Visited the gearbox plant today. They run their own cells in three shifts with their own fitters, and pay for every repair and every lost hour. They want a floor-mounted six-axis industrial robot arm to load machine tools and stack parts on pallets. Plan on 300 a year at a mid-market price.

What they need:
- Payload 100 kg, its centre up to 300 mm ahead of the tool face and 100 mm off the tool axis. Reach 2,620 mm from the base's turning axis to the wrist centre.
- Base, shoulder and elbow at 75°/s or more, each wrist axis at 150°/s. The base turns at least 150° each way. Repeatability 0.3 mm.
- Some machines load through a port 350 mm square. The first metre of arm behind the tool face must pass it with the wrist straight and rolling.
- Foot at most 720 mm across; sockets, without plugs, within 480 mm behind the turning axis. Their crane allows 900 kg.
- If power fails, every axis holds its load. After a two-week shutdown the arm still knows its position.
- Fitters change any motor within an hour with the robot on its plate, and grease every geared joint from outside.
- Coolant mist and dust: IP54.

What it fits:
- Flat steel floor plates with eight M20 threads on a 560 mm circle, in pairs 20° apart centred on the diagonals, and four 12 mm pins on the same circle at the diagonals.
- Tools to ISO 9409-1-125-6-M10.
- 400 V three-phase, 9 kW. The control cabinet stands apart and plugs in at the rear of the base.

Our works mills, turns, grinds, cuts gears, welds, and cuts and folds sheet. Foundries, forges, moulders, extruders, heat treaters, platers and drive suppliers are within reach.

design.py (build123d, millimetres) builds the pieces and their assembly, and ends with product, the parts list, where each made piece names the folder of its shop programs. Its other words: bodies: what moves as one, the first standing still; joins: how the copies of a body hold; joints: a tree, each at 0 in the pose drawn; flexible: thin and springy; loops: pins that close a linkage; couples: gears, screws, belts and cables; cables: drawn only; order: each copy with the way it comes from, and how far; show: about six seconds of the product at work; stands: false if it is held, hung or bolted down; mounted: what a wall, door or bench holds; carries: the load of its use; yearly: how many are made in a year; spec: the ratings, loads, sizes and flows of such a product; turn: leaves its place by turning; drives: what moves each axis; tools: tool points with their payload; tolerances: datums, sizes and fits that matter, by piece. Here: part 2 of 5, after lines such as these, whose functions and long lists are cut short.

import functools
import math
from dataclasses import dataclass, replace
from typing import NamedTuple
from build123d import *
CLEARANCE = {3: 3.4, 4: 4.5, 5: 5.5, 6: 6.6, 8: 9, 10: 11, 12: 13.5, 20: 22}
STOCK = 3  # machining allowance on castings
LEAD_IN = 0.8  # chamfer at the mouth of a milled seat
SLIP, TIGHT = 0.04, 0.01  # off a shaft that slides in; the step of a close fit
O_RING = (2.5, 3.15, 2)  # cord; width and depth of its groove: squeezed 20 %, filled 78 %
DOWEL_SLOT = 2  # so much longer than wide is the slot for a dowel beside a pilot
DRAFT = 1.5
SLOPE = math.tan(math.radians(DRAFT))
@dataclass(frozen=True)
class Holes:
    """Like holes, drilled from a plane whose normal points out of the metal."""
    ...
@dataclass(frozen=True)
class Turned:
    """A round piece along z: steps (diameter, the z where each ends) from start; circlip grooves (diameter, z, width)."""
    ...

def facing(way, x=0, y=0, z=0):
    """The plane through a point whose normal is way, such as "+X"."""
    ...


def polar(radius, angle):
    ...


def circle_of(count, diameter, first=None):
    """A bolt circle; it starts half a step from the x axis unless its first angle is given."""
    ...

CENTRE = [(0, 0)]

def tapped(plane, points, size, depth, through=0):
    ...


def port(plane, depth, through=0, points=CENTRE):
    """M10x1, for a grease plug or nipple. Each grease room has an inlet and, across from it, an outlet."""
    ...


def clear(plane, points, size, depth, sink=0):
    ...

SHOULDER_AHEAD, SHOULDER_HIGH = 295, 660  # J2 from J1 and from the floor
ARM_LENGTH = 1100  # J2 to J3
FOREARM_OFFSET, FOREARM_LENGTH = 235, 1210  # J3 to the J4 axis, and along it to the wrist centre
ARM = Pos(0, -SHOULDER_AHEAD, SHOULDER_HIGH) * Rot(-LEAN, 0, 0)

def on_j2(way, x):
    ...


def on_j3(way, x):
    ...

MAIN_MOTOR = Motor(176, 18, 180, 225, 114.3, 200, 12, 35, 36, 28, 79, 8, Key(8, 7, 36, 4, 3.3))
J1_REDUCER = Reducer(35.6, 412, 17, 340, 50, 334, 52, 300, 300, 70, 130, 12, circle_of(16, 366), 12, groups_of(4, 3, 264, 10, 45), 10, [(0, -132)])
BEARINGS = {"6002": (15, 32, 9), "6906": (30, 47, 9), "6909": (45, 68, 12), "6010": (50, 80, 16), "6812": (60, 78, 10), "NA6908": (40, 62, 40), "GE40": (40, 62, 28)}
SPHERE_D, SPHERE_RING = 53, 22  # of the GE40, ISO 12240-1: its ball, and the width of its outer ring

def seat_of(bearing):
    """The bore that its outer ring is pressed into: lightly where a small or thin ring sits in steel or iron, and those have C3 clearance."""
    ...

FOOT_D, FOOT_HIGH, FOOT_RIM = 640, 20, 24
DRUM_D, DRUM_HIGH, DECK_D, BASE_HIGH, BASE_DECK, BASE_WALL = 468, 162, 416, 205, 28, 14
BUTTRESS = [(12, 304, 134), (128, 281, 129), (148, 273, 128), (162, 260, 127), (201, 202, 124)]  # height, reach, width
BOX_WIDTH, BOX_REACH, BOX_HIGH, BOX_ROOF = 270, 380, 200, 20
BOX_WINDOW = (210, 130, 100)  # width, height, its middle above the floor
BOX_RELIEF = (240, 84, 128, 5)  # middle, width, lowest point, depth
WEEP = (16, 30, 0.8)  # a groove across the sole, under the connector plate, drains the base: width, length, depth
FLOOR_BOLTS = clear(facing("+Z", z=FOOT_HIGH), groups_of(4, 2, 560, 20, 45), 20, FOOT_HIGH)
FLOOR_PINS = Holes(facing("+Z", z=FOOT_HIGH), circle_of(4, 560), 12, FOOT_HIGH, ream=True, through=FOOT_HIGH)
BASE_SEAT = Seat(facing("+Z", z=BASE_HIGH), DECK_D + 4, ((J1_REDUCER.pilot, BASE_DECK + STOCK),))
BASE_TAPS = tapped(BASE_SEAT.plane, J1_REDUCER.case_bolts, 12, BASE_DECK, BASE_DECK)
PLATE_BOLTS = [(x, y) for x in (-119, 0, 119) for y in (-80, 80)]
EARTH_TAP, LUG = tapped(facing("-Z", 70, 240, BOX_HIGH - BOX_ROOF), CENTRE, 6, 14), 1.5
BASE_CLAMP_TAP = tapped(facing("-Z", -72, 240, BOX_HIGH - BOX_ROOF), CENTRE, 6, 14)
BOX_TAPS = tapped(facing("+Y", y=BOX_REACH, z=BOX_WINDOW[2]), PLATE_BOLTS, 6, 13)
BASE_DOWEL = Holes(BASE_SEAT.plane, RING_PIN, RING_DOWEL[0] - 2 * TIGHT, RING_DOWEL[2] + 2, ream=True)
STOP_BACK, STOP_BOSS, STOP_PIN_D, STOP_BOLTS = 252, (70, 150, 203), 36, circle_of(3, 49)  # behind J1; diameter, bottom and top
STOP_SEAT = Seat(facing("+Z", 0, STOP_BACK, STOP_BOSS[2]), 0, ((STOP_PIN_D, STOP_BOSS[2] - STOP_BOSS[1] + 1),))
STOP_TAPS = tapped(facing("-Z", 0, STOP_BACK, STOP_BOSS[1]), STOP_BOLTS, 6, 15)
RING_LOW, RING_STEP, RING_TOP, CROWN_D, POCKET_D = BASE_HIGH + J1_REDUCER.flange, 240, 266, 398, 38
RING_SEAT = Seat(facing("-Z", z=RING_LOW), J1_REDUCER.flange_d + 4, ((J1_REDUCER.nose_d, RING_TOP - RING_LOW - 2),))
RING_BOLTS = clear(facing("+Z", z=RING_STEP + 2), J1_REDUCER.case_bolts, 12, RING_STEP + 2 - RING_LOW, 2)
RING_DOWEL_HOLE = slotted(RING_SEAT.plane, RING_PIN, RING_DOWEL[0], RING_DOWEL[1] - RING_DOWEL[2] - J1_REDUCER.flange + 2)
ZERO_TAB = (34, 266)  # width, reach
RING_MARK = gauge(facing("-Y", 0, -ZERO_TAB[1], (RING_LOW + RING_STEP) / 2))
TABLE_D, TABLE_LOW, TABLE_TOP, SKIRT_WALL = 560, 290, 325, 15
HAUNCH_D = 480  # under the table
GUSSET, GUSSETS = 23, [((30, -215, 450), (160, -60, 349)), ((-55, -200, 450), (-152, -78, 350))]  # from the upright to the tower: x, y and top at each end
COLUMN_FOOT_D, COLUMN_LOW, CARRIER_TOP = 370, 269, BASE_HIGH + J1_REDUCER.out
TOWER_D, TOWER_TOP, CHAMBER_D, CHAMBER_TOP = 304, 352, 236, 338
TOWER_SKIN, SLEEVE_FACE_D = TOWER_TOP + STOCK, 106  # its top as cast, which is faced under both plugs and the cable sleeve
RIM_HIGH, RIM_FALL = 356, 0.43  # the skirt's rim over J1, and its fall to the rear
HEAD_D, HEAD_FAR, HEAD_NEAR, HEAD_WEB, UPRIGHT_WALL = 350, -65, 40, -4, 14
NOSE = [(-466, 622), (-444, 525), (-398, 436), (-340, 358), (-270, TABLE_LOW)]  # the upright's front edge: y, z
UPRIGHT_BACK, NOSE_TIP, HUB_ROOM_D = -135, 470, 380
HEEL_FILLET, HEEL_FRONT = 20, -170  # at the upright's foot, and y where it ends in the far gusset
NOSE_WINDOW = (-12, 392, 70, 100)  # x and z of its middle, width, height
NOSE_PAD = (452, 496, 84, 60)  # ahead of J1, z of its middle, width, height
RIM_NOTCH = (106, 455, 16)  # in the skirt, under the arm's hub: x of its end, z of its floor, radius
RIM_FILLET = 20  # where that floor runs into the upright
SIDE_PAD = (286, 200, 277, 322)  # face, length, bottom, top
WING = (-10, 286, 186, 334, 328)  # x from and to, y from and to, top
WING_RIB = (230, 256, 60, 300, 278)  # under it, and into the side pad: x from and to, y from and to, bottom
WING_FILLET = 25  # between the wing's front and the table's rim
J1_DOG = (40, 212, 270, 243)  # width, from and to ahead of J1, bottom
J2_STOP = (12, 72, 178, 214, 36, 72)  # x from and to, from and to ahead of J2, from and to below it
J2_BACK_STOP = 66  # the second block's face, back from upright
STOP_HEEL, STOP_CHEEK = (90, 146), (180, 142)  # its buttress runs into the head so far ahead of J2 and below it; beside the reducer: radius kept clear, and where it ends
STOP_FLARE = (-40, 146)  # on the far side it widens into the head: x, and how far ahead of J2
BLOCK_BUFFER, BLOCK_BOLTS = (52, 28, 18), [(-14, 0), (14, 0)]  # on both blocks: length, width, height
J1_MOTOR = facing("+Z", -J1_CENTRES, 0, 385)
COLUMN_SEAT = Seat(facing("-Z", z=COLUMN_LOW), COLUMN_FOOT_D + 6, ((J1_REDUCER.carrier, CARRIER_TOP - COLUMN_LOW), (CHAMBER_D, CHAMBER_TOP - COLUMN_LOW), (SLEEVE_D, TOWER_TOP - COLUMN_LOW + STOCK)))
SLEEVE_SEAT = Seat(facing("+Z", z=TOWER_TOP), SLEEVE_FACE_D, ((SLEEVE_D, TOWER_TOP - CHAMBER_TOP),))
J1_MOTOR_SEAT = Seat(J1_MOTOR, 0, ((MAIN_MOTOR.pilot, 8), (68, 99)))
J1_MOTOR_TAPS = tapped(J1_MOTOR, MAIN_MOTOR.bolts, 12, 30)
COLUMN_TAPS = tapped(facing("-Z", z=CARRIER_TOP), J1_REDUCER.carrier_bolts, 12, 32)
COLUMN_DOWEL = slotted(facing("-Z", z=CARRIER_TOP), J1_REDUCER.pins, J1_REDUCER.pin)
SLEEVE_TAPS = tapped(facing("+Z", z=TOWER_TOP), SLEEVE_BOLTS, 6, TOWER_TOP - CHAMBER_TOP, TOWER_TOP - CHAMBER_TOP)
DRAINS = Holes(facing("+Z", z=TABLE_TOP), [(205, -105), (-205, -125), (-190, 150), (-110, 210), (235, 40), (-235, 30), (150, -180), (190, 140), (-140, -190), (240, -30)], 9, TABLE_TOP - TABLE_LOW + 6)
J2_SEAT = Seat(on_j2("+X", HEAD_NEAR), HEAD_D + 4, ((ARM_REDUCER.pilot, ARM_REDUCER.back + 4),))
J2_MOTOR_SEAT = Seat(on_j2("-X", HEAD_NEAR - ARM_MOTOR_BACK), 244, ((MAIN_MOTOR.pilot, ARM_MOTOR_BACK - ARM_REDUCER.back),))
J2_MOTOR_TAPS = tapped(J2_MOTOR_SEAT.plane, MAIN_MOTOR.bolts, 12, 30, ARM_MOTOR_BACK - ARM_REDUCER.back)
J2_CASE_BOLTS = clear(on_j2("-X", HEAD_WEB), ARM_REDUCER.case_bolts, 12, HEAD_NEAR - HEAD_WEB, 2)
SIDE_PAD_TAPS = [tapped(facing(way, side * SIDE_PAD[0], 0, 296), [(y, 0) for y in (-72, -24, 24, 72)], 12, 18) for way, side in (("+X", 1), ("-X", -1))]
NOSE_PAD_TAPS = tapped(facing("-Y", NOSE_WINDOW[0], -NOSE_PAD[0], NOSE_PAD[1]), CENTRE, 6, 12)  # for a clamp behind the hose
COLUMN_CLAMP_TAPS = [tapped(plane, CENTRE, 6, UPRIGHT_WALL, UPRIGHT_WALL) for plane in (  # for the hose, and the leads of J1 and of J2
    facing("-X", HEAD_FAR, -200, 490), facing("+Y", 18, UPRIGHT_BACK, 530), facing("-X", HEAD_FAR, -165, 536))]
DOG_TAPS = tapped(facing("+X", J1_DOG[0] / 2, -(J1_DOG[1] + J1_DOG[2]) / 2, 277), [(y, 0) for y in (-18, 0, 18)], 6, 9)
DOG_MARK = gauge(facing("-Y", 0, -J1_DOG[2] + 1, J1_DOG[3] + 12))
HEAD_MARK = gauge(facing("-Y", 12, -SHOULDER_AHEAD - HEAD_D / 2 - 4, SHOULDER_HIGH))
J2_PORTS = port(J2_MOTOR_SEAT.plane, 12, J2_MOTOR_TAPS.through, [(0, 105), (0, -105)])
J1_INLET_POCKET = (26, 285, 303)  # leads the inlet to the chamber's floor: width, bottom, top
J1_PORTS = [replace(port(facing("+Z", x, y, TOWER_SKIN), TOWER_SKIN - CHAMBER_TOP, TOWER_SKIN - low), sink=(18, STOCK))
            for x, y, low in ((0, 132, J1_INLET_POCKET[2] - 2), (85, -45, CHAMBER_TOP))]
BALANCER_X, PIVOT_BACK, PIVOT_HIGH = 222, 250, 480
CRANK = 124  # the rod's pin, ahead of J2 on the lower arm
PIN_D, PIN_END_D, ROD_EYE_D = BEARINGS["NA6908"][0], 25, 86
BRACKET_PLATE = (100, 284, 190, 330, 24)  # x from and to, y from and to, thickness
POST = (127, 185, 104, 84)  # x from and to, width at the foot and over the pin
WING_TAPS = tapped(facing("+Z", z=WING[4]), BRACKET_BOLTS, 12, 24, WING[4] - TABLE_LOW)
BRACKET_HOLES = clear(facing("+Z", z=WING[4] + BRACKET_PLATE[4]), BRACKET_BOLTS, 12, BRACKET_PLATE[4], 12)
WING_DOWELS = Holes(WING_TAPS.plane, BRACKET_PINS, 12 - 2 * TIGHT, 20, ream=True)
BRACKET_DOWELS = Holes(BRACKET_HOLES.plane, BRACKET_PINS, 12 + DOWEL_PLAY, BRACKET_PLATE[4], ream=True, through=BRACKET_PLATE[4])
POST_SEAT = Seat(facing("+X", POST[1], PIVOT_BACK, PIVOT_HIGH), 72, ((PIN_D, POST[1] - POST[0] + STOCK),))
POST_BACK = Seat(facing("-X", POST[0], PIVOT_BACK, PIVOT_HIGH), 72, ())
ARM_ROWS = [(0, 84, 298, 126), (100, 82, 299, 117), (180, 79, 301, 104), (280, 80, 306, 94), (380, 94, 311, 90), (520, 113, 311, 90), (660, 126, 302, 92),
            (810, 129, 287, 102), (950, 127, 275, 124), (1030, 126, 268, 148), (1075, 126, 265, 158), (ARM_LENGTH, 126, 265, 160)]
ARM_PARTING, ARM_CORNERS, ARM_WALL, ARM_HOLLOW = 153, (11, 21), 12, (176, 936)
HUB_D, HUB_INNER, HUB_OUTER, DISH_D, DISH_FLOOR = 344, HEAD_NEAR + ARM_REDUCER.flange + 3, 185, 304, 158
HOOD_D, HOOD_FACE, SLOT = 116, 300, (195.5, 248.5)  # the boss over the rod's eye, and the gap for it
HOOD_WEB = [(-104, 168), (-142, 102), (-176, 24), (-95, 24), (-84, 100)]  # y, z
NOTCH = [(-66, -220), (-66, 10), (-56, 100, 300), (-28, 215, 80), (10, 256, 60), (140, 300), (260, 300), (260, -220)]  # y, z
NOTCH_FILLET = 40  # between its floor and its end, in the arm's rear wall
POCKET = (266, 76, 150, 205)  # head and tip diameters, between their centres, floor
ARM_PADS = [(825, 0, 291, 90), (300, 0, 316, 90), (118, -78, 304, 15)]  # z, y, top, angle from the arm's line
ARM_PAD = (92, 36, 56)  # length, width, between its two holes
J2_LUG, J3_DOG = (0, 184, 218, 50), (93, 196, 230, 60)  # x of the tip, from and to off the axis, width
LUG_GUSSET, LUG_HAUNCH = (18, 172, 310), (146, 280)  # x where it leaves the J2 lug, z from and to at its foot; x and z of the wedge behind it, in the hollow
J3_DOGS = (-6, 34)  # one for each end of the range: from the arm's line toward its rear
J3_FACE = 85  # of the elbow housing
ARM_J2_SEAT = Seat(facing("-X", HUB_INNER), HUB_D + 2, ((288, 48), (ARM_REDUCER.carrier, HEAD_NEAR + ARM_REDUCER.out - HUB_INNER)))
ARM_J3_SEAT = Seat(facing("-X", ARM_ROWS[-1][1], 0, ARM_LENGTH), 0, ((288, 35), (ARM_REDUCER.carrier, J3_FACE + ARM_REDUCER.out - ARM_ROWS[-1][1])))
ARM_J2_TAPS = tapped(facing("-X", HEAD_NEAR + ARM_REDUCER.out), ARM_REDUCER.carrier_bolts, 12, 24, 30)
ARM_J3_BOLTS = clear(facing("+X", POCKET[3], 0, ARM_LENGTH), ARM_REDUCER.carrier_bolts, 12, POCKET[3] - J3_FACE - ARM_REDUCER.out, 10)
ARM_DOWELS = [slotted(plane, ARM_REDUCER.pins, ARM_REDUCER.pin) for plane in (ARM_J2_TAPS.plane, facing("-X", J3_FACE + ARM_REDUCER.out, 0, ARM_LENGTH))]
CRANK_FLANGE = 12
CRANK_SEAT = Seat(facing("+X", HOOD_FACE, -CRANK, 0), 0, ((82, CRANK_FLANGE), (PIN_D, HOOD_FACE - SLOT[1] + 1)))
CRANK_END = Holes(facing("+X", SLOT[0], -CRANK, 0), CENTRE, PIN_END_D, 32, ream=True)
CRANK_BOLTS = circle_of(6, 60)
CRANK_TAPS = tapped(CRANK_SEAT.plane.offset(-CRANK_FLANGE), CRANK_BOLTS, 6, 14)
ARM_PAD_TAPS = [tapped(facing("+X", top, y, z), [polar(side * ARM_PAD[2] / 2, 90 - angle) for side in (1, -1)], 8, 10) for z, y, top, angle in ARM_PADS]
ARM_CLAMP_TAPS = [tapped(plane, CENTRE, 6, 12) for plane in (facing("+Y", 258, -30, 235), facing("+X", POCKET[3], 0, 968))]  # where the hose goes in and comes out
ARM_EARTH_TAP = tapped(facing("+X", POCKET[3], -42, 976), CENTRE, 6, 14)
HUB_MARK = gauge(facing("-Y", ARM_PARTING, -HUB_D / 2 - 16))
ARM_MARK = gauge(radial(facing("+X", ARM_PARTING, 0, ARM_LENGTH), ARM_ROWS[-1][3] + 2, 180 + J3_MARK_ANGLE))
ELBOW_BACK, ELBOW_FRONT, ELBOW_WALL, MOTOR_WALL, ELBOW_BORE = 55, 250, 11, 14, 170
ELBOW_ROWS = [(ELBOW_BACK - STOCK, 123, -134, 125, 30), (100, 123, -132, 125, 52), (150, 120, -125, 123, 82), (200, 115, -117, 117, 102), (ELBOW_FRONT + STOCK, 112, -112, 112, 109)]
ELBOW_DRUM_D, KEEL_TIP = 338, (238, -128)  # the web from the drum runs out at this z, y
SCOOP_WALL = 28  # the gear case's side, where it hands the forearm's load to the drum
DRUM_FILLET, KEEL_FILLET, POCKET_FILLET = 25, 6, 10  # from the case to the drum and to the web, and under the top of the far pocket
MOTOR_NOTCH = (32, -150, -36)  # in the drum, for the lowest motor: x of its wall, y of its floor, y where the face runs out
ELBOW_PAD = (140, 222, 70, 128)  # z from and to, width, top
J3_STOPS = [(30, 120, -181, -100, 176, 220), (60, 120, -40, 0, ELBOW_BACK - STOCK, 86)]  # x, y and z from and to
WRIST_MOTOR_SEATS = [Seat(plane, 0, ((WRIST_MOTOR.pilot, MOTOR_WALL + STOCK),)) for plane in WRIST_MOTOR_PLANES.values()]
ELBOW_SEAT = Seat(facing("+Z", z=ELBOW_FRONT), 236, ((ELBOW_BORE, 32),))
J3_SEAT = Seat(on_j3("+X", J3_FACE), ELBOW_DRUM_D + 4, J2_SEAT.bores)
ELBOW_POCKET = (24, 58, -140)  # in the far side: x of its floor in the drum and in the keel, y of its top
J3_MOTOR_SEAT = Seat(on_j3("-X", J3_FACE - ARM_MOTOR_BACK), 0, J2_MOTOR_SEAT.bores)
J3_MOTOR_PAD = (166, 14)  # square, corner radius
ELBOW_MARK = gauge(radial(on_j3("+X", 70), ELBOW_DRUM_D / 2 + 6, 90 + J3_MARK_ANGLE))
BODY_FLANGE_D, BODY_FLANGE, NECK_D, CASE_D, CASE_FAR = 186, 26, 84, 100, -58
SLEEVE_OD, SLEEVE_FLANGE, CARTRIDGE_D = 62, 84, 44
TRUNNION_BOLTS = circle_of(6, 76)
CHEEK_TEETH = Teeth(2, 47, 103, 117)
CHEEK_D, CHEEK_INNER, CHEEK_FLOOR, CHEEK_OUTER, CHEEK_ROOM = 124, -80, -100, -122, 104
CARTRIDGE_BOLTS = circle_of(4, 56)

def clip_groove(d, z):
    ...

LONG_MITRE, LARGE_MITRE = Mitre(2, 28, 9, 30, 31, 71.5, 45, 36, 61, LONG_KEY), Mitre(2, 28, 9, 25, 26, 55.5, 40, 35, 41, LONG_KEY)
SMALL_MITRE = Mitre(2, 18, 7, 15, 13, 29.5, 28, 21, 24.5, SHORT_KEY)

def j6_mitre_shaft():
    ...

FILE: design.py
J6_MITRE_SHAFT = j6_mitre_shaft()
MITRE_KEYS = {LONG_MITRE: 61.5, LARGE_MITRE: 44, SMALL_MITRE: 22}  # their middles, from the apex

# The next four lie along -x of the wrist, from the middle plane
NEAR_BEARING, FAR_BEARING = SMALL_MITRE.seat, -CHEEK_FLOOR - 9
CARTRIDGE_BORE = ((seat_of("6002"), NEAR_BEARING + 9), (28, FAR_BEARING), (seat_of("6002"), -CHEEK_FLOOR))
TRUNNION = Turned(NEAR_BEARING, ((CARTRIDGE_D - SLIP, -CASE_FAR), (94, 10 - CASE_FAR), (50 + TIGHT, -CHEEK_FLOOR)), CARTRIDGE_BORE, ((CARTRIDGE_D - 2 * O_RING[2], 46, O_RING[1]),))
TRUNNION_HOLES = clear(facing("+Z", z=10 - CASE_FAR), TRUNNION_BOLTS, 6, 10, 6)
CARTRIDGE = Turned(NEAR_BEARING, ((CARTRIDGE_D - SLIP, -CHEEK_FLOOR - 10), (69, -CHEEK_FLOOR)), CARTRIDGE_BORE)
CARTRIDGE_HOLES = clear(facing("+Z", z=-CHEEK_FLOOR), CARTRIDGE_BOLTS, 5, 10, 5.5)
CHEEK_GEAR = Turned(-CHEEK_FLOOR, ((19, CHEEK_TEETH.start), (CHEEK_TEETH.tip, CHEEK_TEETH.end)), ((SMALL_MITRE.bore, CHEEK_TEETH.end),))  # its keyway cuts right through the collar
CROSS_SHAFT = Turned(SMALL_MITRE.front + 0.5, ((SMALL_MITRE.bore - TIGHT, SMALL_MITRE.back), (SMALL_MITRE.bore + TIGHT, -CHEEK_FLOOR), (SMALL_MITRE.bore - TIGHT, CHEEK_TEETH.end + 3.5)),
                     (), clip_groove(15, CHEEK_TEETH.end))
CROSS_KEYS = (MITRE_KEYS[SMALL_MITRE], 108.5)

# ---------------------------------------------------------------- balancer fittings, along x from the gas spring's axis

EYE_D, EYE_FLAT, STUD, EYE_HALF = 132, 60, 14, BEARINGS["NA6908"][2] / 2
# The rear pin is overhung and tilts 2.5 mrad under the spring, so the eye runs on a spherical bearing; it has room to tilt 2 degrees
BALL_HALF, BALL_FACE, EYE_THROAT = BEARINGS["GE40"][2] / 2, 45, 56
REAR_EYE = Turned(-34, ((EYE_D, 44),), ((EYE_THROAT, -SPHERE_RING / 2), (seat_of("GE40"), 44)))
EYE_BOLTS = circle_of(4, 92)
EYE_TAPS = tapped(facing("+Z", z=REAR_EYE.end), EYE_BOLTS, 6, 15)
EYE_STUD = Holes(facing("+X", EYE_FLAT), CENTRE, 20, STUD + 3, tap=True, fine=1.5)  # blind, so that the bearing's seat is whole under the load
EYE_CAP = Turned(SPHERE_RING / 2, ((seat_of("GE40") - SLIP, REAR_EYE.end), (EYE_D - 6, REAR_EYE.end + 10)), ((EYE_THROAT, REAR_EYE.end - 8), (0, REAR_EYE.end + 10)))
EYE_CAP_HOLES = clear(facing("+Z", z=EYE_CAP.end), EYE_BOLTS, 6, 10, 6.5)
REAR_PIN = Turned(POST[0] - 10 - BALANCER_X, ((54, POST[0] - BALANCER_X), (PIN_D - 2 * TIGHT, BALL_HALF - 0.5)))
REAR_PIN_TAP = tapped(facing("+Z", z=REAR_PIN.end), CENTRE, 10, 22)
# Spacer and washer clamp the bearing's inner ring, and the cap holds the outer one against its shoulder
SPACER_RING = Turned(POST[1] - BALANCER_X, ((52, -BALL_HALF - 4), (BALL_FACE, -BALL_HALF)), ((PIN_D + 0.2, -BALL_HALF),))
PIN_WASHER = Turned(0, ((BALL_FACE, 2), (50, 7)), ((CLEARANCE[10], 7),))
CRANK_HEAD, NIPPLE_SINK = HOOD_FACE - BALANCER_X, 11
CRANK_PIN = Turned(SLOT[0] - 28 - BALANCER_X, ((PIN_END_D - SLIP, SLOT[0] + 1 - BALANCER_X), (PIN_D - 2 * TIGHT, CRANK_HEAD - CRANK_FLANGE), (78, CRANK_HEAD)),
                   ((0, CRANK_HEAD - NIPPLE_SINK), (18, CRANK_HEAD)), ((PIN_D - 1.5, -2, 4),))
# Grease goes from a nipple sunk in its head to the groove under the inner ring's oil hole
CRANK_PORT = port(facing("+Z", z=CRANK_HEAD - NIPPLE_SINK), 8, CRANK_HEAD - NIPPLE_SINK + 3)
CRANK_CROSS_HOLE = Holes(facing("+Y", y=PIN_D / 2), CENTRE, 3, PIN_D / 2 - 2)
CRANK_PIN_HOLES = clear(facing("+Z", z=CRANK_PIN.end), CRANK_BOLTS, 6, CRANK_FLANGE, 6.5)
RING_END = SLOT[1] - BALANCER_X - 1.5  # the gap's cheeks are left as cast, and keep the rings in
THRUST_RING = Turned(EYE_HALF, ((seat_of("NA6908") + 0.09, RING_END),), ((PIN_D + 2, RING_END),))
END_WASHERS = {6: (28, 4), 8: (38, 5)}  # by screw: diameter, thickness
SPRING_SLEEVE, SPRING_TUBE, SPRING_GLAND = (134, 70, 215), (108, 376), (124, 393, 360)  # diameter, and ends from the rear pivot
SPRING_ROD, SPRING_BORE, SPRING_STROKE = 50, 80, (-160, 10)

CRANK_AT = (ARM * Pos(BALANCER_X, -CRANK, 0)).position
PIVOT_AT = Vector(BALANCER_X, PIVOT_BACK, PIVOT_HIGH)
SPRING_LENGTH = (CRANK_AT - PIVOT_AT).length
SPRING = Plane(PIVOT_AT, x_dir=CRANK_AT - PIVOT_AT, z_dir=(1, 0, 0)).location

# ---------------------------------------------------------------- connector plate, in the plane of the base's rear face

PLATE_SIZE, PLATE_GASKET = (258, 182, 4), 3
# Rectangular connectors: size 24B for power (cut-out 108 x 35, four M4 on 130 x 32) and 16B for signals (82 x 35, on 103 x 32), so neither takes the other's plug.
SOCKET_AT, SOCKET_CUTOUTS = [(-47, -32), (-47, 32)], [(108, 35), (82, 35)]
SOCKET_BOLTS = [[(side * apart / 2, y) for side in (-1, 1) for y in (-16, 16)] for apart in (130, 103)]
BOARD_AT, BOARD_SIZE, STANDOFF = (61, -24), (80, 50, 1.6), 10
BOARD_BOLTS, BOARD_HOLE, CELL_PLUG = [(x, y) for x in (-35, 35) for y in (-20, 20)], 3.2, (0, 17)
# The cell sits outside under a hood of its own, so that it is changed with the cabinet on and the box shut.
BATTERY_AT, BATTERY_BOLTS, CELL_LEAD, LEAD_HOLE = (64, 32), [(-34, 0), (34, 0)], (0, -17), 6
CELL_HOOD, HOOD_BOLTS, HOOD_LUG = (96, 50, 32, 2), [(0, -31), (0, 31)], 4  # length, width, height, wall
PLATE_OUTSIDE = Plane.XY.offset(PLATE_SIZE[2])
PLATE_HOLES = clear(PLATE_OUTSIDE, PLATE_BOLTS, 6, PLATE_SIZE[2])
SOCKET_TAPS = tapped(PLATE_OUTSIDE, [(a + x, b + y) for (a, b), bolts in zip(SOCKET_AT, SOCKET_BOLTS) for x, y in bolts], 4, PLATE_SIZE[2], PLATE_SIZE[2])
BOARD_TAPS = tapped(PLATE_OUTSIDE, [(a + x, b + y) for (a, b), bolts in ((BOARD_AT, BOARD_BOLTS), (BATTERY_AT, BATTERY_BOLTS)) for x, y in bolts], 3, PLATE_SIZE[2], PLATE_SIZE[2])
HOOD_TAPS = replace(SOCKET_TAPS, points=[(BATTERY_AT[0] + x, BATTERY_AT[1] + y) for x, y in HOOD_BOLTS])


# ================================================================ shared features

UP = (Align.CENTER, Align.CENTER, Align.MIN)
DOWN = (Align.CENTER, Align.CENTER, Align.MAX)
CUT = Mode.SUBTRACT


def outline(points, plane=Plane.XY):
    """A face through corners (x, y) or (x, y, radius)."""
    with BuildSketch(plane) as sketch:
        with BuildLine():
            Polyline(*[point[:2] for point in points], close=True)
        make_face()
        for x, y, radius in (point for point in points if len(point) > 2):
            fillet(sketch.vertices().sort_by_distance((x, y, 0))[0], radius)
    return sketch.sketch


def revolved(points, plane=Plane.XY):
    """A solid of revolution about the plane's normal, through corners (radius, height) or (radius, height, corner radius)."""
    with BuildPart() as solid:
        revolve(outline(points, Plane(plane.origin, x_dir=plane.x_dir, z_dir=-plane.y_dir)), Axis(plane.origin, plane.z_dir))
    return solid.part


def tube(inner, outer, start, end, plane=Plane.XY):
    return revolved([(inner / 2, start), (outer / 2, start), (outer / 2, end), (inner / 2, end)], plane)


def spigot_groove(bore, z):
    """For an O-ring on a spigot, from z upward."""
    return tube(bore - 2 * O_RING[2], bore + 1, z, z + O_RING[1])


def block(plane, width, length, low, high, corner=4, widest=None):
    """A pad with round corners along the plane's normal, drafted both ways from its widest level."""
    widest = low if widest is None else widest
    with BuildPart() as pad:
        for level in sorted({low, widest, high}):
            with BuildSketch(plane.offset(level)):
                taper = 2 * SLOPE * abs(level - widest)
                RectangleRounded(width - taper, length - taper, corner)
        loft(ruled=True)
    return pad.part


def edges_near(*points):
    """Of the piece being built, the edge nearest to each point."""
    return [edges().sort_by_distance(point)[0] for point in points]


def drafted_section(plane, x0, x1, y0, y1, corners, parting):
    """A section with corner radii at x0 and at x1, whose top and bottom fall away both ways from the parting at x."""
    near, far = SLOPE * (x1 - parting), SLOPE * (parting - x0)
    return outline([(x0, y0 + far, corners[0]), (parting, y0), (x1, y0 + near, corners[1]), (x1, y1 - near, corners[1]), (parting, y1), (x0, y1 - far, corners[0])], plane)


def between(rows, at):
    """The row at a place between the given ones, on curves that never overshoot them."""
    rates = [[(v - u) / (b[0] - a[0]) for u, v in zip(a, b)] for a, b in zip(rows, rows[1:])]
    slopes = [rates[0], *([2 * p * q / (p + q) if p * q > 0 else 0 for p, q in zip(a, b)] for a, b in zip(rates, rates[1:])), rates[-1]]
    k = max(i for i, row in enumerate(rows[:-1]) if row[0] <= at)
    h = rows[k + 1][0] - rows[k][0]
    t = (at - rows[k][0]) / h
    return [(1 + 2 * t) * (1 - t) ** 2 * a + t * (1 - t) ** 2 * h * p + t * t * (3 - 2 * t) * b + t * t * (t - 1) * h * q for a, b, p, q in zip(rows[k], rows[k + 1], slopes[k], slopes[k + 1])]


def dowel_slots(holes):
    """Their outlines, on the face that they are milled in."""
    with BuildSketch(holes.plane) as slots:
        for x, y in holes.points:
            with Locations((x, y)):
                SlotCenterToCenter(DOWEL_SLOT, holes.d + SLIP, rotation=math.degrees(math.atan2(y, x)))
    return slots.sketch


def drill(*patterns):
    """Cuts holes in the piece being built; threads are plain, at their major diameter."""
    tools = []
    for holes in patterns:
        if holes.slot:
            tools.append(extrude(dowel_slots(holes), holes.depth, dir=-holes.plane.z_dir, mode=Mode.PRIVATE))
            continue
        steps = [(holes.sink[0] / 2, 6), (holes.sink[0] / 2, -holes.sink[1]), (holes.d / 2, -holes.sink[1])] if holes.sink else [(holes.d / 2, 0.5)]
        steps.append((holes.d / 2, -holes.depth))
        if holes.drill_depth > holes.depth:
            steps += [(holes.drill_d / 2, -holes.depth), (holes.drill_d / 2, -holes.drill_depth)]
        tool = revolved([(0, steps[0][1]), *steps, (0, steps[-1][1])])
        tools += [holes.plane.location * Pos(x, y) * tool for x, y in holes.points]
    add(tools, mode=CUT)


def machine(*seats):
    """Faces and bores seats in the casting being built."""
    for seat in seats:
        points, level = [(0, STOCK + 1)], 0
        points += [(seat.face / 2, STOCK + 1), (seat.face / 2, 0)] if seat.face else [(seat.bores[0][0] / 2 + LEAD_IN, STOCK + 1)]
        for d, depth in seat.bores:
            points += [(d / 2 + LEAD_IN, -level), (d / 2, -level - LEAD_IN), (d / 2, -depth)]
            level = depth
        add(revolved([*points, (0, -level)], seat.plane), mode=CUT)


def head_face(plane, inner, height):
    """Faces a flange from an inner diameter outward, for the heads of its screws."""
    add(revolved([(inner / 2, 0), (inner, 0), (inner, height), (inner / 2, height)], plane), mode=CUT)


def cored(seat, out=40, past=0):
    """The sand that stands in a seat, less the stock: out beyond its face as a print, and past its last floor."""
    points, level = [(0, out)], out
    for k, (d, depth) in enumerate(seat.bores, 1):
        floor = -depth + (-past if past and k == len(seat.bores) else STOCK)
        points += [(d / 2 - STOCK, level), (d / 2 - STOCK, floor)]
        level = floor
    return revolved([*points, (0, level)], seat.plane)


# ================================================================ castings
# Each has its outside as cast, with stock on the faces that are machined, and the room that its core leaves.


def buttress(wall=0):
    """One of the base's buttresses, toward +x; with a wall, its hollow."""
    rows = [(z - wall, reach - wall, width - 2 * wall) for z, reach, width in BUTTRESS[1:]]
    with BuildPart() as rib:
        for z, reach, width in [(-20 if wall else BUTTRESS[0][0], BUTTRESS[0][1] - wall, BUTTRESS[0][2] - 2 * wall), *rows]:
            with BuildSketch(Plane.XY.offset(z)):
                with Locations((reach, 0)):
                    RectangleRounded(reach - 120, width, 10, align=(Align.MAX, Align.CENTER))
        loft(ruled=True)
    return rib.part


def stop_boss():
    d, low, high = STOP_BOSS
    return revolved([(0, low), (d / 2 - 1, low), (d / 2 + 1, BOX_HIGH - 10), (d / 2 - 1, high), (0, high)], facing("+Z", 0, STOP_BACK))


@functools.cache
def base_outside():
    foot, drum, low = FOOT_D / 2, DRUM_D / 2, BUTTRESS[0][0]
    with BuildPart() as base:
        add(revolved([(0, low), (drum + 1, low), (drum - 3, DRUM_HIGH, 20), (DECK_D / 2 - 1, BASE_HIGH + STOCK), (0, BASE_HIGH + STOCK)]))
        add([Rot(0, 0, angle) * buttress() for angle in (0, 180, 270)])
        fillet([edge for edge in base.edges(Select.NEW) if edge.bounding_box().size.Z > DRUM_HIGH / 2], 10)
        add(revolved([(0, -STOCK), (foot, -STOCK), (foot - 1, FOOT_RIM, 6), (foot - 14, FOOT_RIM), (foot - 19, FOOT_HIGH), (drum + 12, FOOT_HIGH, 10), (drum - 2, FOOT_HIGH + 12), (0, FOOT_HIGH + 12)]))
        add(block(facing("+Z", y=BOX_REACH - 100), BOX_WIDTH + 8, 240, -STOCK, BOX_HIGH, 8))
        split(bisect_by=BOX_TAPS.plane, keep=Keep.BOTTOM)
        add(stop_boss())
        middle, width, low, depth = BOX_RELIEF
        for side in (1, -1):
            relief = outline([(middle - width / 2, BOX_HIGH + 1), (middle - width / 4, low, width / 5), (middle + width / 4, low, width / 5), (middle + width / 2, BOX_HIGH + 1)], facing("+X", side * (BOX_WIDTH / 2 - depth)))
            extrude(relief, 12, dir=(side, 0, 0), mode=CUT)
    return base.part


@functools.cache
def base_room():
    inner, under = DRUM_D / 2 - BASE_WALL, BASE_HIGH - BASE_DECK
    with BuildPart() as room:
        add(revolved([(0, -40), (inner + 2, -40), (inner - 3, DRUM_HIGH - 8, 12), (inner - 18, under, 6), (0, under)]))
        add(cored(BASE_SEAT, past=5))
        add([Rot(0, 0, angle) * buttress(BASE_WALL) for angle in (0, 180, 270)])
        add(block(facing("+Z", y=BOX_REACH - 120), BOX_WIDTH - 2 * BASE_WALL, 200, -20, BOX_HIGH - BOX_ROOF, 12))
        with BuildSketch(BOX_TAPS.plane.offset(-30)):
            RectangleRounded(*BOX_WINDOW[:2], 14)
        extrude(amount=70)
        add(stop_boss(), mode=CUT)
        add(cored(STOP_SEAT, 25, 5))
    return room.part


def make_base():
    with BuildPart() as base:
        add(base_outside())
        add(base_room(), mode=CUT)
        split(bisect_by=Plane.XY)
        with Locations((0, BOX_REACH, 0)):
            Box(*WEEP, align=(Align.CENTER, Align.MAX, Align.MIN), mode=CUT)
        machine(BASE_SEAT, STOP_SEAT)
        drill(FLOOR_BOLTS, FLOOR_PINS, BASE_TAPS, BASE_DOWEL, BOX_TAPS, EARTH_TAP, BASE_CLAMP_TAP, STOP_TAPS)
    return base.part


@functools.cache
def swivel_ring_outside():
    rim, low, bore = J1_REDUCER.flange_d / 2, RING_LOW - STOCK, J1_REDUCER.nose_d / 2 - STOCK
    with BuildPart() as ring:
        add(revolved([(bore - 1, low), (rim + 0.5, low), (rim - 0.3, RING_STEP, 3), (CROWN_D / 2, RING_STEP + 2, 3), (CROWN_D / 2 - 1, RING_TOP, 3), (bore + 6, RING_TOP), (bore, RING_TOP - 6)]))
        pocket = block(facing("-Z", RING_BOLTS.points[0][0] + 22, 0, RING_TOP + 1), 64, POCKET_D, 0, RING_TOP - RING_STEP - 1, 14)
        add([Rot(0, 0, math.degrees(math.atan2(y, x))) * pocket for x, y in RING_BOLTS.points], mode=CUT)
        add(block(facing("+Z", y=38 - ZERO_TAB[1]), ZERO_TAB[0], 76, low, RING_STEP - 1, 3))
    return ring.part


def make_swivel_ring():
    with BuildPart() as ring:
        add(swivel_ring_outside())
        split(bisect_by=Plane.XY.offset(RING_LOW))
        machine(RING_SEAT)
        drill(RING_BOLTS, RING_DOWEL_HOLE, RING_MARK)
    return ring.part


def table_plan(z, inset):
    """The column's plan: the round table, drawn out to the nose."""
    radius, tip = TABLE_D / 2 - inset, NOSE_TIP - inset * NOSE_TIP / (TABLE_D / 2)
    x, y = polar(radius, -math.degrees(math.asin(radius / tip)))
    with BuildSketch(Plane.XY.offset(z)) as plan:
        with BuildLine():
            ThreePointArc((x, y), (0, radius), (-x, y))
            Polyline((-x, y), (0, -tip), (x, y))
        make_face()
    return plan.sketch


def upright_side(x, inset=0):
    """The upright seen along J2, without its head."""
    nose = [(y + 1.15 * inset, z) for y, z in NOSE]
    with BuildSketch(facing("+X", x)) as side:
        with BuildLine():
            Spline(*nose)
            Polyline(nose[-1], (UPRIGHT_BACK - inset, TABLE_LOW), (UPRIGHT_BACK - inset, NOSE[0][1]), nose[0])
        make_face()
    return side.sketch


def before_nose(back):
    """All that lies ahead of the sloping front, moved back by so much."""
    nose = [(y + back, z) for y, z in NOSE]
    with BuildSketch(facing("+X")) as ahead:
        with BuildLine():
            Spline(*nose)
            Polyline(nose[-1], (nose[-1][0] + 11, TABLE_LOW - 10), (-600, TABLE_LOW - 10), (-600, nose[0][1]), nose[0])
        make_face()
    return ahead.sketch


def j2_stop(side):
    """A stop block on a buttress of its full width, about J2; its face looks up (1) or down (-1)."""
    x0, x1, near, far, high, low = J2_STOP
    (heel, depth), (room, end) = STOP_HEEL, STOP_CHEEK
    with BuildPart() as stop:
        sections = []
        for x, tip in (STOP_FLARE, (x0, far), (x1, far - SLOPE * (x1 - x0))):
            draft, under = SLOPE * (x - x0), low + (depth - low) * (far - tip) / (far - heel)
            corners = [(heel, high + draft), (tip, high + draft, 3), (tip, under - draft, 6), (heel, depth - draft)]
            sections.append(outline([(-ahead, -side * below, *radius) for ahead, below, *radius in corners], facing("+X", x)))
        loft(sections, ruled=True)
        add(revolved([(0, HEAD_FAR), (HEAD_D / 2 - 5, HEAD_FAR), (HEAD_D / 2 - 5, HEAD_NEAR + STOCK), (room, HEAD_NEAR + STOCK, 2), (room, x1 + 1), (0, x1 + 1)], facing("+X")), mode=CUT)
        with Locations(facing("+X", HEAD_NEAR + STOCK)):
            Box(2 * end, HEAD_D, x1, align=UP, mode=CUT)
    return stop.part


def upright_heel():
    """The fillet between tower and upright, along its back and round its far corner."""
    sunk = 0.2  # it runs out just under their faces
    far, back, level = HEAD_FAR + sunk, UPRIGHT_BACK - sunk, TOWER_SKIN - sunk
    with BuildPart() as heel:
        for out, top in ((HEEL_FILLET + 1, level), (0, level + HEEL_FILLET + 1)):
            corners = [(far - out, HEEL_FRONT), (HEAD_NEAR, HEEL_FRONT), (HEAD_NEAR, back + out), (far - out, back + out, out + 1)]
            extrude(outline(corners, Plane.XY.offset(top)), top - TABLE_TOP + 2, dir=(0, 0, -1))
        fillet(edges_near((0, back, level)), HEEL_FILLET)
    return heel.part


@functools.cache
def column_outside():
    top, head, thick = 500, HEAD_D / 2, HEAD_NEAR - HEAD_FAR
    lean = SLOPE * (top - TABLE_LOW)
    with BuildPart() as column:
        # table and skirt
        loft([table_plan(TABLE_LOW, 0), table_plan(top, lean)], ruled=True)
        with BuildPart(mode=CUT):
            loft([table_plan(TABLE_TOP, SKIRT_WALL + 6), table_plan(top + 1, SKIRT_WALL + lean - 5)], ruled=True)
            extrude(before_nose(SKIRT_WALL + 5), 400, both=True, mode=CUT)
        rim_end = (RIM_HIGH - TABLE_TOP - 2) / RIM_FALL
        extrude(outline([(-600, RIM_HIGH + 600 * RIM_FALL), (rim_end, TABLE_TOP + 2, 150), (400, TABLE_TOP + 2), (400, 900), (-600, 900)], facing("+X")), 400, both=True, mode=CUT)
        with Locations(on_j2("+X", 0)):
            Cylinder(HUB_ROOM_D / 2, 800, mode=CUT)
        end, floor, corner = RIM_NOTCH
        extrude(outline([(HEAD_NEAR, floor, RIM_FILLET), (end, floor, corner), (end + 3, top + 10), (HEAD_NEAR, top + 10)], facing("-Y", y=-SHOULDER_AHEAD + 25)), 200, dir=(0, -1, 0), mode=CUT)
        extrude(before_nose(1), 400, both=True, mode=CUT)
        # The table thickens toward its foot, where the balancer's push from nose to wing bends it most.
        foot = COLUMN_FOOT_D / 2
        add(revolved([(0, COLUMN_LOW - STOCK), (foot - 1, COLUMN_LOW - STOCK), (foot, COLUMN_LOW + 4), (HAUNCH_D / 2, TABLE_LOW + 1), (TOWER_D / 2 + 30, TABLE_TOP - 1), (TOWER_D / 2, TOWER_SKIN, 8), (0, TOWER_SKIN)]))
        for start, end in GUSSETS:
            way = Vector(end[:2]) - Vector(start[:2])
            wall = block(Plane(Vector(start[:2]) + way / 2, x_dir=way, z_dir=(0, 0, 1)), way.length, GUSSET, TABLE_TOP - 2, start[2])
            add(split(wall, Plane(start, z_dir=(Vector(end) - Vector(start)).cross(Vector(-way.Y, way.X))), Keep.BOTTOM, mode=Mode.PRIVATE))
        # upright and head
        with BuildPart() as upright:
            extrude(upright_side(HEAD_FAR), thick, dir=(1, 0, 0))
            split(bisect_by=Plane.XY.offset(TABLE_LOW + 12))
            add(revolved([(0, 0), (head, 0, 8), (head, thick + STOCK), (0, thick + STOCK)], on_j2("+X", HEAD_FAR)))
            boss = J2_MOTOR_SEAT.plane.origin.X - STOCK
            add(revolved([(0, -200), (head - 12, -200), (head - 13, HEAD_WEB, 2), (126, HEAD_WEB, 5), (120, boss), (0, boss)], on_j2("+X", 0)), mode=CUT)
        add(upright_heel())
        # the pad for a hose clamp, stop blocks, and the boss of the gauge hole
        add(block(NOSE_PAD_TAPS.plane, *NOSE_PAD[2:], -40, 0))
        with Locations((0, -SHOULDER_AHEAD, SHOULDER_HIGH)):
            add([j2_stop(1), Rot(-90 - J2_BACK_STOP, 0, 0) * j2_stop(-1)])
        add(revolved([(0, 0), (12, 0, 2), (15, -12), (0, -12)], HEAD_MARK.plane))
        # J1 motor seat: a ring and four posts
        with BuildSketch(J1_MOTOR.offset(STOCK)):
            Circle(68)
            with PolarLocations(MAIN_MOTOR.bolt_circle / 2 - 20, 4, 45):
                SlotCenterToCenter(40, 28)
        extrude(amount=TABLE_TOP - 2 - J1_MOTOR.origin.Z - STOCK, taper=-DRAFT)
        # fork-truck pads, the wing for the balancer, the J1 stop dog
        face, length, low, high = SIDE_PAD
        add([block(facing("+Z", side * (face + STOCK - 18)), 36, length, low, high, 4, TABLE_LOW) for side in (1, -1)])
        x0, x1, y0, y1, high = WING
        add(block(facing("+Z", (x0 + x1) / 2, (y0 + y1) / 2), x1 - x0, y1 - y0, TABLE_LOW, high + STOCK, 8))
        fillet(edges_near((math.sqrt((TABLE_D / 2) ** 2 - y0 ** 2), y0, (TABLE_LOW + TABLE_TOP) / 2)), WING_FILLET)
        x0, x1, y0, y1, low = WING_RIB
        add(block(facing("+Z", (x0 + x1) / 2, (y0 + y1) / 2), x1 - x0, y1 - y0, low, TABLE_LOW + 4, 8, TABLE_LOW + 4))
        width, near, far, low = J1_DOG
        add(block(facing("+Z", y=-(near + far) / 2 - 1), width + 1, far - near - 2, low, TABLE_LOW + 4, 3, TABLE_LOW + 4))
    return column.part

@functools.cache
def column_rooms():
    """The cores of the J1 gear chamber, the upright and the J2 seat."""
    with BuildPart() as chamber:
        add(cored(COLUMN_SEAT, past=40))
        add(cored(J1_MOTOR_SEAT))
        width, low, high = J1_INLET_POCKET
        add(block(facing("+Z", y=J1_PORTS[0].plane.origin.Y - 12), width, 44, low, high, 10))
    with BuildPart() as upright:
        extrude(upright_side(HEAD_FAR + UPRIGHT_WALL, UPRIGHT_WALL), HEAD_NEAR - HEAD_FAR - 2 * UPRIGHT_WALL, dir=(1, 0, 0))
        split(bisect_by=Plane.XY.offset(TABLE_TOP + 4))
        with Locations(on_j2("+X", 0)):
            Cylinder(HEAD_D / 2 + 2, 300, mode=CUT)
        x, z, width, height = NOSE_WINDOW
        with BuildSketch(facing("-Y", x, -300, z)):
            RectangleRounded(width, height, 26)
        extrude(amount=160)
        with BuildSketch(facing("-X", x, -SHOULDER_AHEAD + 10, z + 22)):  # a second window, in the far wall
            Circle(width / 2)
        extrude(amount=80)
    with BuildPart() as head:
        add(cored(J2_SEAT, past=2))
        add(cored(J2_MOTOR_SEAT, past=5))
    return chamber.part, upright.part, head.part


def j2_buffer_taps():
    """On the drafted faces of the two stop blocks."""
    x0, x1, near, far, high, low = J2_STOP
    x, y = (x0 + x1) / 2, -(near + far) / 2
    faces = [Plane((x, y, -side * (high + SLOPE * (x - x0))), x_dir=(1, 0, -side * SLOPE), z_dir=(SLOPE, 0, side)) for side in (1, -1)]
    return [tapped(Plane(Pos(0, -SHOULDER_AHEAD, SHOULDER_HIGH) * Rot(turn, 0, 0) * face.location), BLOCK_BOLTS, 6, 13) for face, turn in zip(faces, (0, -90 - J2_BACK_STOP))]


def make_column():
    with BuildPart() as column:
        add(column_outside())
        add(column_rooms(), mode=CUT)
        machine(COLUMN_SEAT, SLEEVE_SEAT, J1_MOTOR_SEAT, J2_SEAT, J2_MOTOR_SEAT)
        with Locations(J1_MOTOR):
            Box(180, 180, STOCK + 1, align=UP, mode=CUT)
        with Locations(((WING[0] + WING[1]) / 2, (WING[2] + WING[3]) / 2, WING[4])):
            Box(WING[1] - WING[0] + 2, WING[3] - WING[2] + 2, STOCK + 1, align=UP, mode=CUT)
        with Locations(*[taps.plane for taps in SIDE_PAD_TAPS]):
            Box(SIDE_PAD[1] + 2, 80, STOCK + 1, align=UP, mode=CUT)
        drill(COLUMN_TAPS, COLUMN_DOWEL, SLEEVE_TAPS, J1_MOTOR_TAPS, DRAINS, WING_TAPS, WING_DOWELS, J2_MOTOR_TAPS, J2_CASE_BOLTS, *SIDE_PAD_TAPS, NOSE_PAD_TAPS, *COLUMN_CLAMP_TAPS,
              *J1_PORTS, J2_PORTS, DOG_TAPS, DOG_MARK, HEAD_MARK, *j2_buffer_taps())
    return column.part


@functools.cache
def bracket_outside():
    x0, x1, y0, y1, thick = BRACKET_PLATE
    far, near, foot, crown = POST
    low = WING[4]
    with BuildPart() as bracket:
        add(block(facing("+Z", (x0 + x1) / 2, (y0 + y1) / 2), x1 - x0, y1 - y0, low - STOCK, low + thick, 8))
        with BuildSketch(facing("+X", far + 1, PIVOT_BACK)):
            with BuildLine():
                Polyline((-crown / 2, PIVOT_HIGH), (-foot / 2, low + 5), (foot / 2, low + 5), (crown / 2, PIVOT_HIGH))
                ThreePointArc((crown / 2, PIVOT_HIGH), (0, PIVOT_HIGH + crown / 2), (-crown / 2, PIVOT_HIGH))
            make_face()
        extrude(amount=near - far - 2)
        fillet(bracket.edges(Select.NEW), 4)
        with Locations(POST_BACK.plane.offset(STOCK)):
            Cylinder(POST_SEAT.face / 2 - 2, near - far + 2 * STOCK, align=DOWN)
    return bracket.part


def make_balancer_bracket():
    with BuildPart() as bracket:
        add(bracket_outside())
        add(cored(POST_SEAT, past=40), mode=CUT)
        split(bisect_by=Plane.XY.offset(WING[4]))
        machine(POST_SEAT, POST_BACK)
        drill(BRACKET_HOLES, BRACKET_DOWELS)
    return bracket.part


def arm_section(z, wall=0):
    _, inner, outer, half = between(ARM_ROWS, z)
    return drafted_section(Plane.XY.offset(z), inner + wall, outer - wall, wall - half, half - wall, [max(corner - wall, 8) for corner in ARM_CORNERS], ARM_PARTING)


def teardrop(x, inset):
    """The outline of the pocket in the arm's head."""
    head, tip, apart = POCKET[0] / 2 - inset, POCKET[1] / 2 - inset, POCKET[2]
    angle = -math.degrees(math.asin((head - tip) / apart))
    (y0, z0), (y1, z1) = polar(head, angle), polar(tip, angle)
    with BuildSketch(facing("+X", x, 0, ARM_LENGTH)) as drop:
        with BuildLine():
            ThreePointArc((y0, z0), (0, head), (-y0, z0))
            Line((-y0, z0), (-y1, z1 - apart))
            ThreePointArc((-y1, z1 - apart), (0, -tip - apart), (y1, z1 - apart))
            Line((y1, z1 - apart), (y0, z0))
        make_face()
    return drop.sketch


@functools.cache
def lower_arm_outside():
    hub = HUB_D / 2
    with BuildPart() as arm:
        loft([arm_section(ARM_LENGTH * k / 22) for k in range(23)])
        revolve(split(arm_section(ARM_LENGTH), Plane.XZ, Keep.BOTTOM, mode=Mode.PRIVATE), Axis((0, 0, ARM_LENGTH), (1, 0, 0)), 180)
        add(block(facing("+X", 0, 0, (J2_LUG[1] + J2_LUG[2]) / 2), J2_LUG[3], J2_LUG[2] - J2_LUG[1], J2_LUG[0], 88, 4, 88))
        for x, low, high in ((LUG_GUSSET[0], J2_LUG[1] + 3, J2_LUG[2] - 3), (88, *LUG_GUSSET[1:])):
            with BuildSketch(facing("+X", x, 0, (low + high) / 2)):
                RectangleRounded(J2_LUG[3] - 2 * SLOPE * (88 - x), high - low, 4)
        loft(ruled=True)
        dog = block(facing("+X", 0, 0, -(J3_DOG[1] + J3_DOG[2]) / 2), J3_DOG[3], J3_DOG[2] - J3_DOG[1], J3_DOG[0], ARM_PARTING + 12, 4, ARM_PARTING)
        add([Pos(0, 0, ARM_LENGTH) * Rot(angle, 0, 0) * dog for angle in J3_DOGS])
        # the notch that the balancer swings through
        start, end = (Vector(DISH_FLOOR - 3, y, z) for y, z, *_ in NOTCH[4:6])
        with BuildPart(mode=CUT):
            extrude(outline(NOTCH, facing("+X", start.X)), 200, dir=(1, 0, 0))
            with BuildSketch(Plane(start, x_dir=(1, 0, 0), z_dir=end - start)):
                Rectangle(NOTCH_FILLET, NOTCH_FILLET, align=Align.MIN)
                Circle(NOTCH_FILLET, align=Align.MIN, mode=CUT)
            extrude(amount=(end - start).length, mode=CUT)
        add(revolved([(0, HUB_INNER - STOCK), (hub - 2.5, HUB_INNER - STOCK), (hub, ARM_PARTING), (hub - 1, HUB_OUTER, 5), (DISH_D / 2, HUB_OUTER, 5), (DISH_D / 2 - 6, DISH_FLOOR, 10), (0, DISH_FLOOR)], facing("+X")))
        hood = HOOD_D / 2
        add(revolved([(0, ARM_PARTING - 22), (hood - 16, ARM_PARTING - 22), (hood + 2, ARM_PARTING + 22, 20), (hood - 2, HOOD_FACE, 8), (0, HOOD_FACE)], facing("+X", 0, -CRANK)))
        # the front wall runs out into the hood
        loft([outline([(y + inset, z) for y, z in HOOD_WEB], facing("+X", x)) for x, inset in ((ARM_PARTING - 30, 3), (ARM_PARTING, 0), (HOOD_FACE - 16, 4), (HOOD_FACE - 7, 9), (HOOD_FACE - 3, 18))], ruled=True)
        add(revolved([(0, 0), (12, 0, 2), (17, -26), (0, -26)], HUB_MARK.plane))
        for taps, (z, y, top, angle) in zip(ARM_PAD_TAPS, ARM_PADS):
            with BuildSketch(taps.plane.offset(STOCK)):
                SlotOverall(*ARM_PAD[:2], rotation=90 - angle)
            extrude(amount=-16, taper=-5)
    return arm.part


@functools.cache
def lower_arm_room():
    low, high = ARM_HOLLOW
    with BuildPart() as room:
        loft([arm_section(low + (high - low) * k / 12, ARM_WALL) for k in range(13)])
        extrude(outline([(80, low - 1), (LUG_HAUNCH[0], low - 1), (80, LUG_HAUNCH[1])], facing("-Y")), HUB_D / 2, both=True, mode=CUT)
        add(revolved([(0, 0), (14, 0), (18, -70), (0, -70)], ARM_CLAMP_TAPS[0].plane), mode=CUT)
        loft([teardrop(POCKET[3], 8), teardrop(300, 0)], ruled=True)
        # the gap for the rod's eye and its swing
        extrude(outline([(-CRANK - 29, -90), (-CRANK - 29, 35), (44, 200), (120, 200), (120, -90)], facing("+X", SLOT[0])), SLOT[1] - SLOT[0], dir=(1, 0, 0))
        with Locations(facing("+X", SLOT[0], -CRANK)):
            Cylinder(ROD_EYE_D / 2 + 3, SLOT[1] - SLOT[0], align=UP)
    return room.part


def make_lower_arm():
    with BuildPart() as arm:
        add(lower_arm_outside())
        add(lower_arm_room(), mode=CUT)
        machine(ARM_J2_SEAT, ARM_J3_SEAT, CRANK_SEAT)
        with Locations(*[taps.plane for taps in ARM_PAD_TAPS]):
            Cylinder(ARM_PAD[0] / 2 + 3, STOCK + 1, align=UP, mode=CUT)
        drill(ARM_J2_TAPS, ARM_J3_BOLTS, *ARM_DOWELS, CRANK_END, CRANK_TAPS, *ARM_PAD_TAPS, *ARM_CLAMP_TAPS, ARM_EARTH_TAP, HUB_MARK, ARM_MARK)
    return arm.part


def elbow_section(z, wall=0):
    _, half, low, high, corner = between(ELBOW_ROWS, z)
    return drafted_section(Plane.XY.offset(z), wall - half, half - wall, low + wall, high - wall, [corner - wall] * 2, 0)


def keel_plan(x, inset, short):
    """The drum round J3, drawn out toward the forearm's flange: smaller by inset, its tip drawn back by short."""
    radius = ELBOW_DRUM_D / 2 - inset
    tip_z, tip_y = KEEL_TIP[0] - short, KEEL_TIP[1] + FOREARM_OFFSET
    leave = math.degrees(math.atan2(tip_z, tip_y) + math.acos(radius / math.hypot(tip_z, tip_y)))
    with BuildSketch(on_j3("+X", x)) as plan:
        with BuildLine():
            ThreePointArc(polar(radius, leave), polar(radius, 250), polar(radius, 30))
            Polyline(polar(radius, 30), (tip_y + 50, tip_z - 20), (tip_y, tip_z), polar(radius, leave))
        make_face()
    return plan.sketch


def elbow_scoop(wall):
    """The hollow sweep of the gear case's side, round the J3 reducer; with a wall, what lies behind it."""
    drum, face = ELBOW_DRUM_D / 2, J3_FACE - 2 - wall
    return revolved([(0, face), (drum + 22 + wall / 3, face, 50 + wall), (drum + 76 + wall / 2, face + 42), (drum + 80 + wall, face + 70), (0, face + 70)], on_j3("+X", 0))


@functools.cache
def elbow_outside():
    back, front, drum = ELBOW_ROWS[0][0], ELBOW_ROWS[-1][0], ELBOW_DRUM_D / 2
    with BuildPart() as elbow:
        loft([elbow_section(back + (front - back) * k / 6) for k in range(7)])
        add(elbow_scoop(0), mode=CUT)
        with BuildPart() as keel:
            loft([keel_plan(0, 0, -10), keel_plan(30, 0.9, -4), keel_plan(60, 1.8, 16), keel_plan(J3_FACE + STOCK, 2.8, 62)])
            add(revolved([(0, -6), (drum - 3, -6), (drum + 1.5, 0), (drum - 1, J3_FACE + STOCK), (0, J3_FACE + STOCK)], on_j3("+X", 0)))
            loft([keel_plan(0, 0, -10), keel_plan(-8, 1.5, -7), keel_plan(-15, 7, 4)])
            # room for the lowest wrist motor
            with Locations((*MOTOR_NOTCH[:2], back)):
                Box(60, 120, 300, align=(Align.MAX, Align.MIN, Align.MAX), mode=CUT)
        fillet(edges_near(((MOTOR_NOTCH[0] + J3_FACE) / 2, math.sqrt(drum ** 2 - back ** 2) - FOREARM_OFFSET, back)), DRUM_FILLET)
        fillet(edges_near(*[(x, between(ELBOW_ROWS, z)[2], z) for x, z in ((-5, KEEL_TIP[0]), (-15, KEEL_TIP[0] - 20))]), KEEL_FILLET)
        z0, z1, width, top = ELBOW_PAD
        add(block(facing("+X", 0, top + STOCK - 20, (z0 + z1) / 2), 40, z1 - z0, -width / 2, width / 2, 4, 0))
        add([block(facing("+X", 0, (y0 + y1) / 2, (z0 + z1) / 2), y1 - y0 + 2, z1 - z0 + 2, x0, x1, 5) for x0, x1, y0, y1, z0, z1 in J3_STOPS])
        add(revolved([(0, 0), (11, 0, 2), (14, -14), (0, -14)], ELBOW_MARK.plane))
    return elbow.part


def j3_motor_pad(above, margin=0):
    with BuildSketch(J3_MOTOR_SEAT.plane.offset(above)) as pad:
        RectangleRounded(J3_MOTOR_PAD[0] + 2 * margin, J3_MOTOR_PAD[0] + 2 * margin, J3_MOTOR_PAD[1] + margin)
    return pad.sketch


@functools.cache
def elbow_rooms():
    """The cores of the wrist's gear case, the J3 seat and the pocket behind it."""
    back, front = ELBOW_BACK + MOTOR_WALL, ELBOW_FRONT - 30
    with BuildPart() as case:
        loft([elbow_section(back + (front - back) * k / 4, ELBOW_WALL) for k in range(5)])
        add(revolved([(0, 12), (ELBOW_DRUM_D / 2 - 12, 12, 20), (ELBOW_DRUM_D / 2 + 2, J3_FACE), (0, J3_FACE)], on_j3("+X", 0)), mode=CUT)
        add(elbow_scoop(SCOOP_WALL), mode=CUT)
        add([cored(seat, past=5) for seat in (ELBOW_SEAT, *WRIST_MOTOR_SEATS)])
    with BuildPart() as drum:
        add(cored(J3_SEAT, past=2))
        add(cored(J3_MOTOR_SEAT, past=5))
    floor, deep, top = ELBOW_POCKET
    with BuildPart() as pocket:
        extrude(keel_plan(deep, ELBOW_WALL - 1, 44), deep + 45, dir=(-1, 0, 0))
        split(bisect_by=facing("-Y", y=top))
        with Locations(on_j3("+X", floor)):
            Cylinder(ELBOW_DRUM_D / 2 - 4, deep, align=UP, mode=CUT)
        fillet(edges_near((floor, top, 0)), POCKET_FILLET)
        extrude(j3_motor_pad(STOCK), 20, dir=(1, 0, 0), mode=CUT)
    return case.part, drum.part, pocket.part
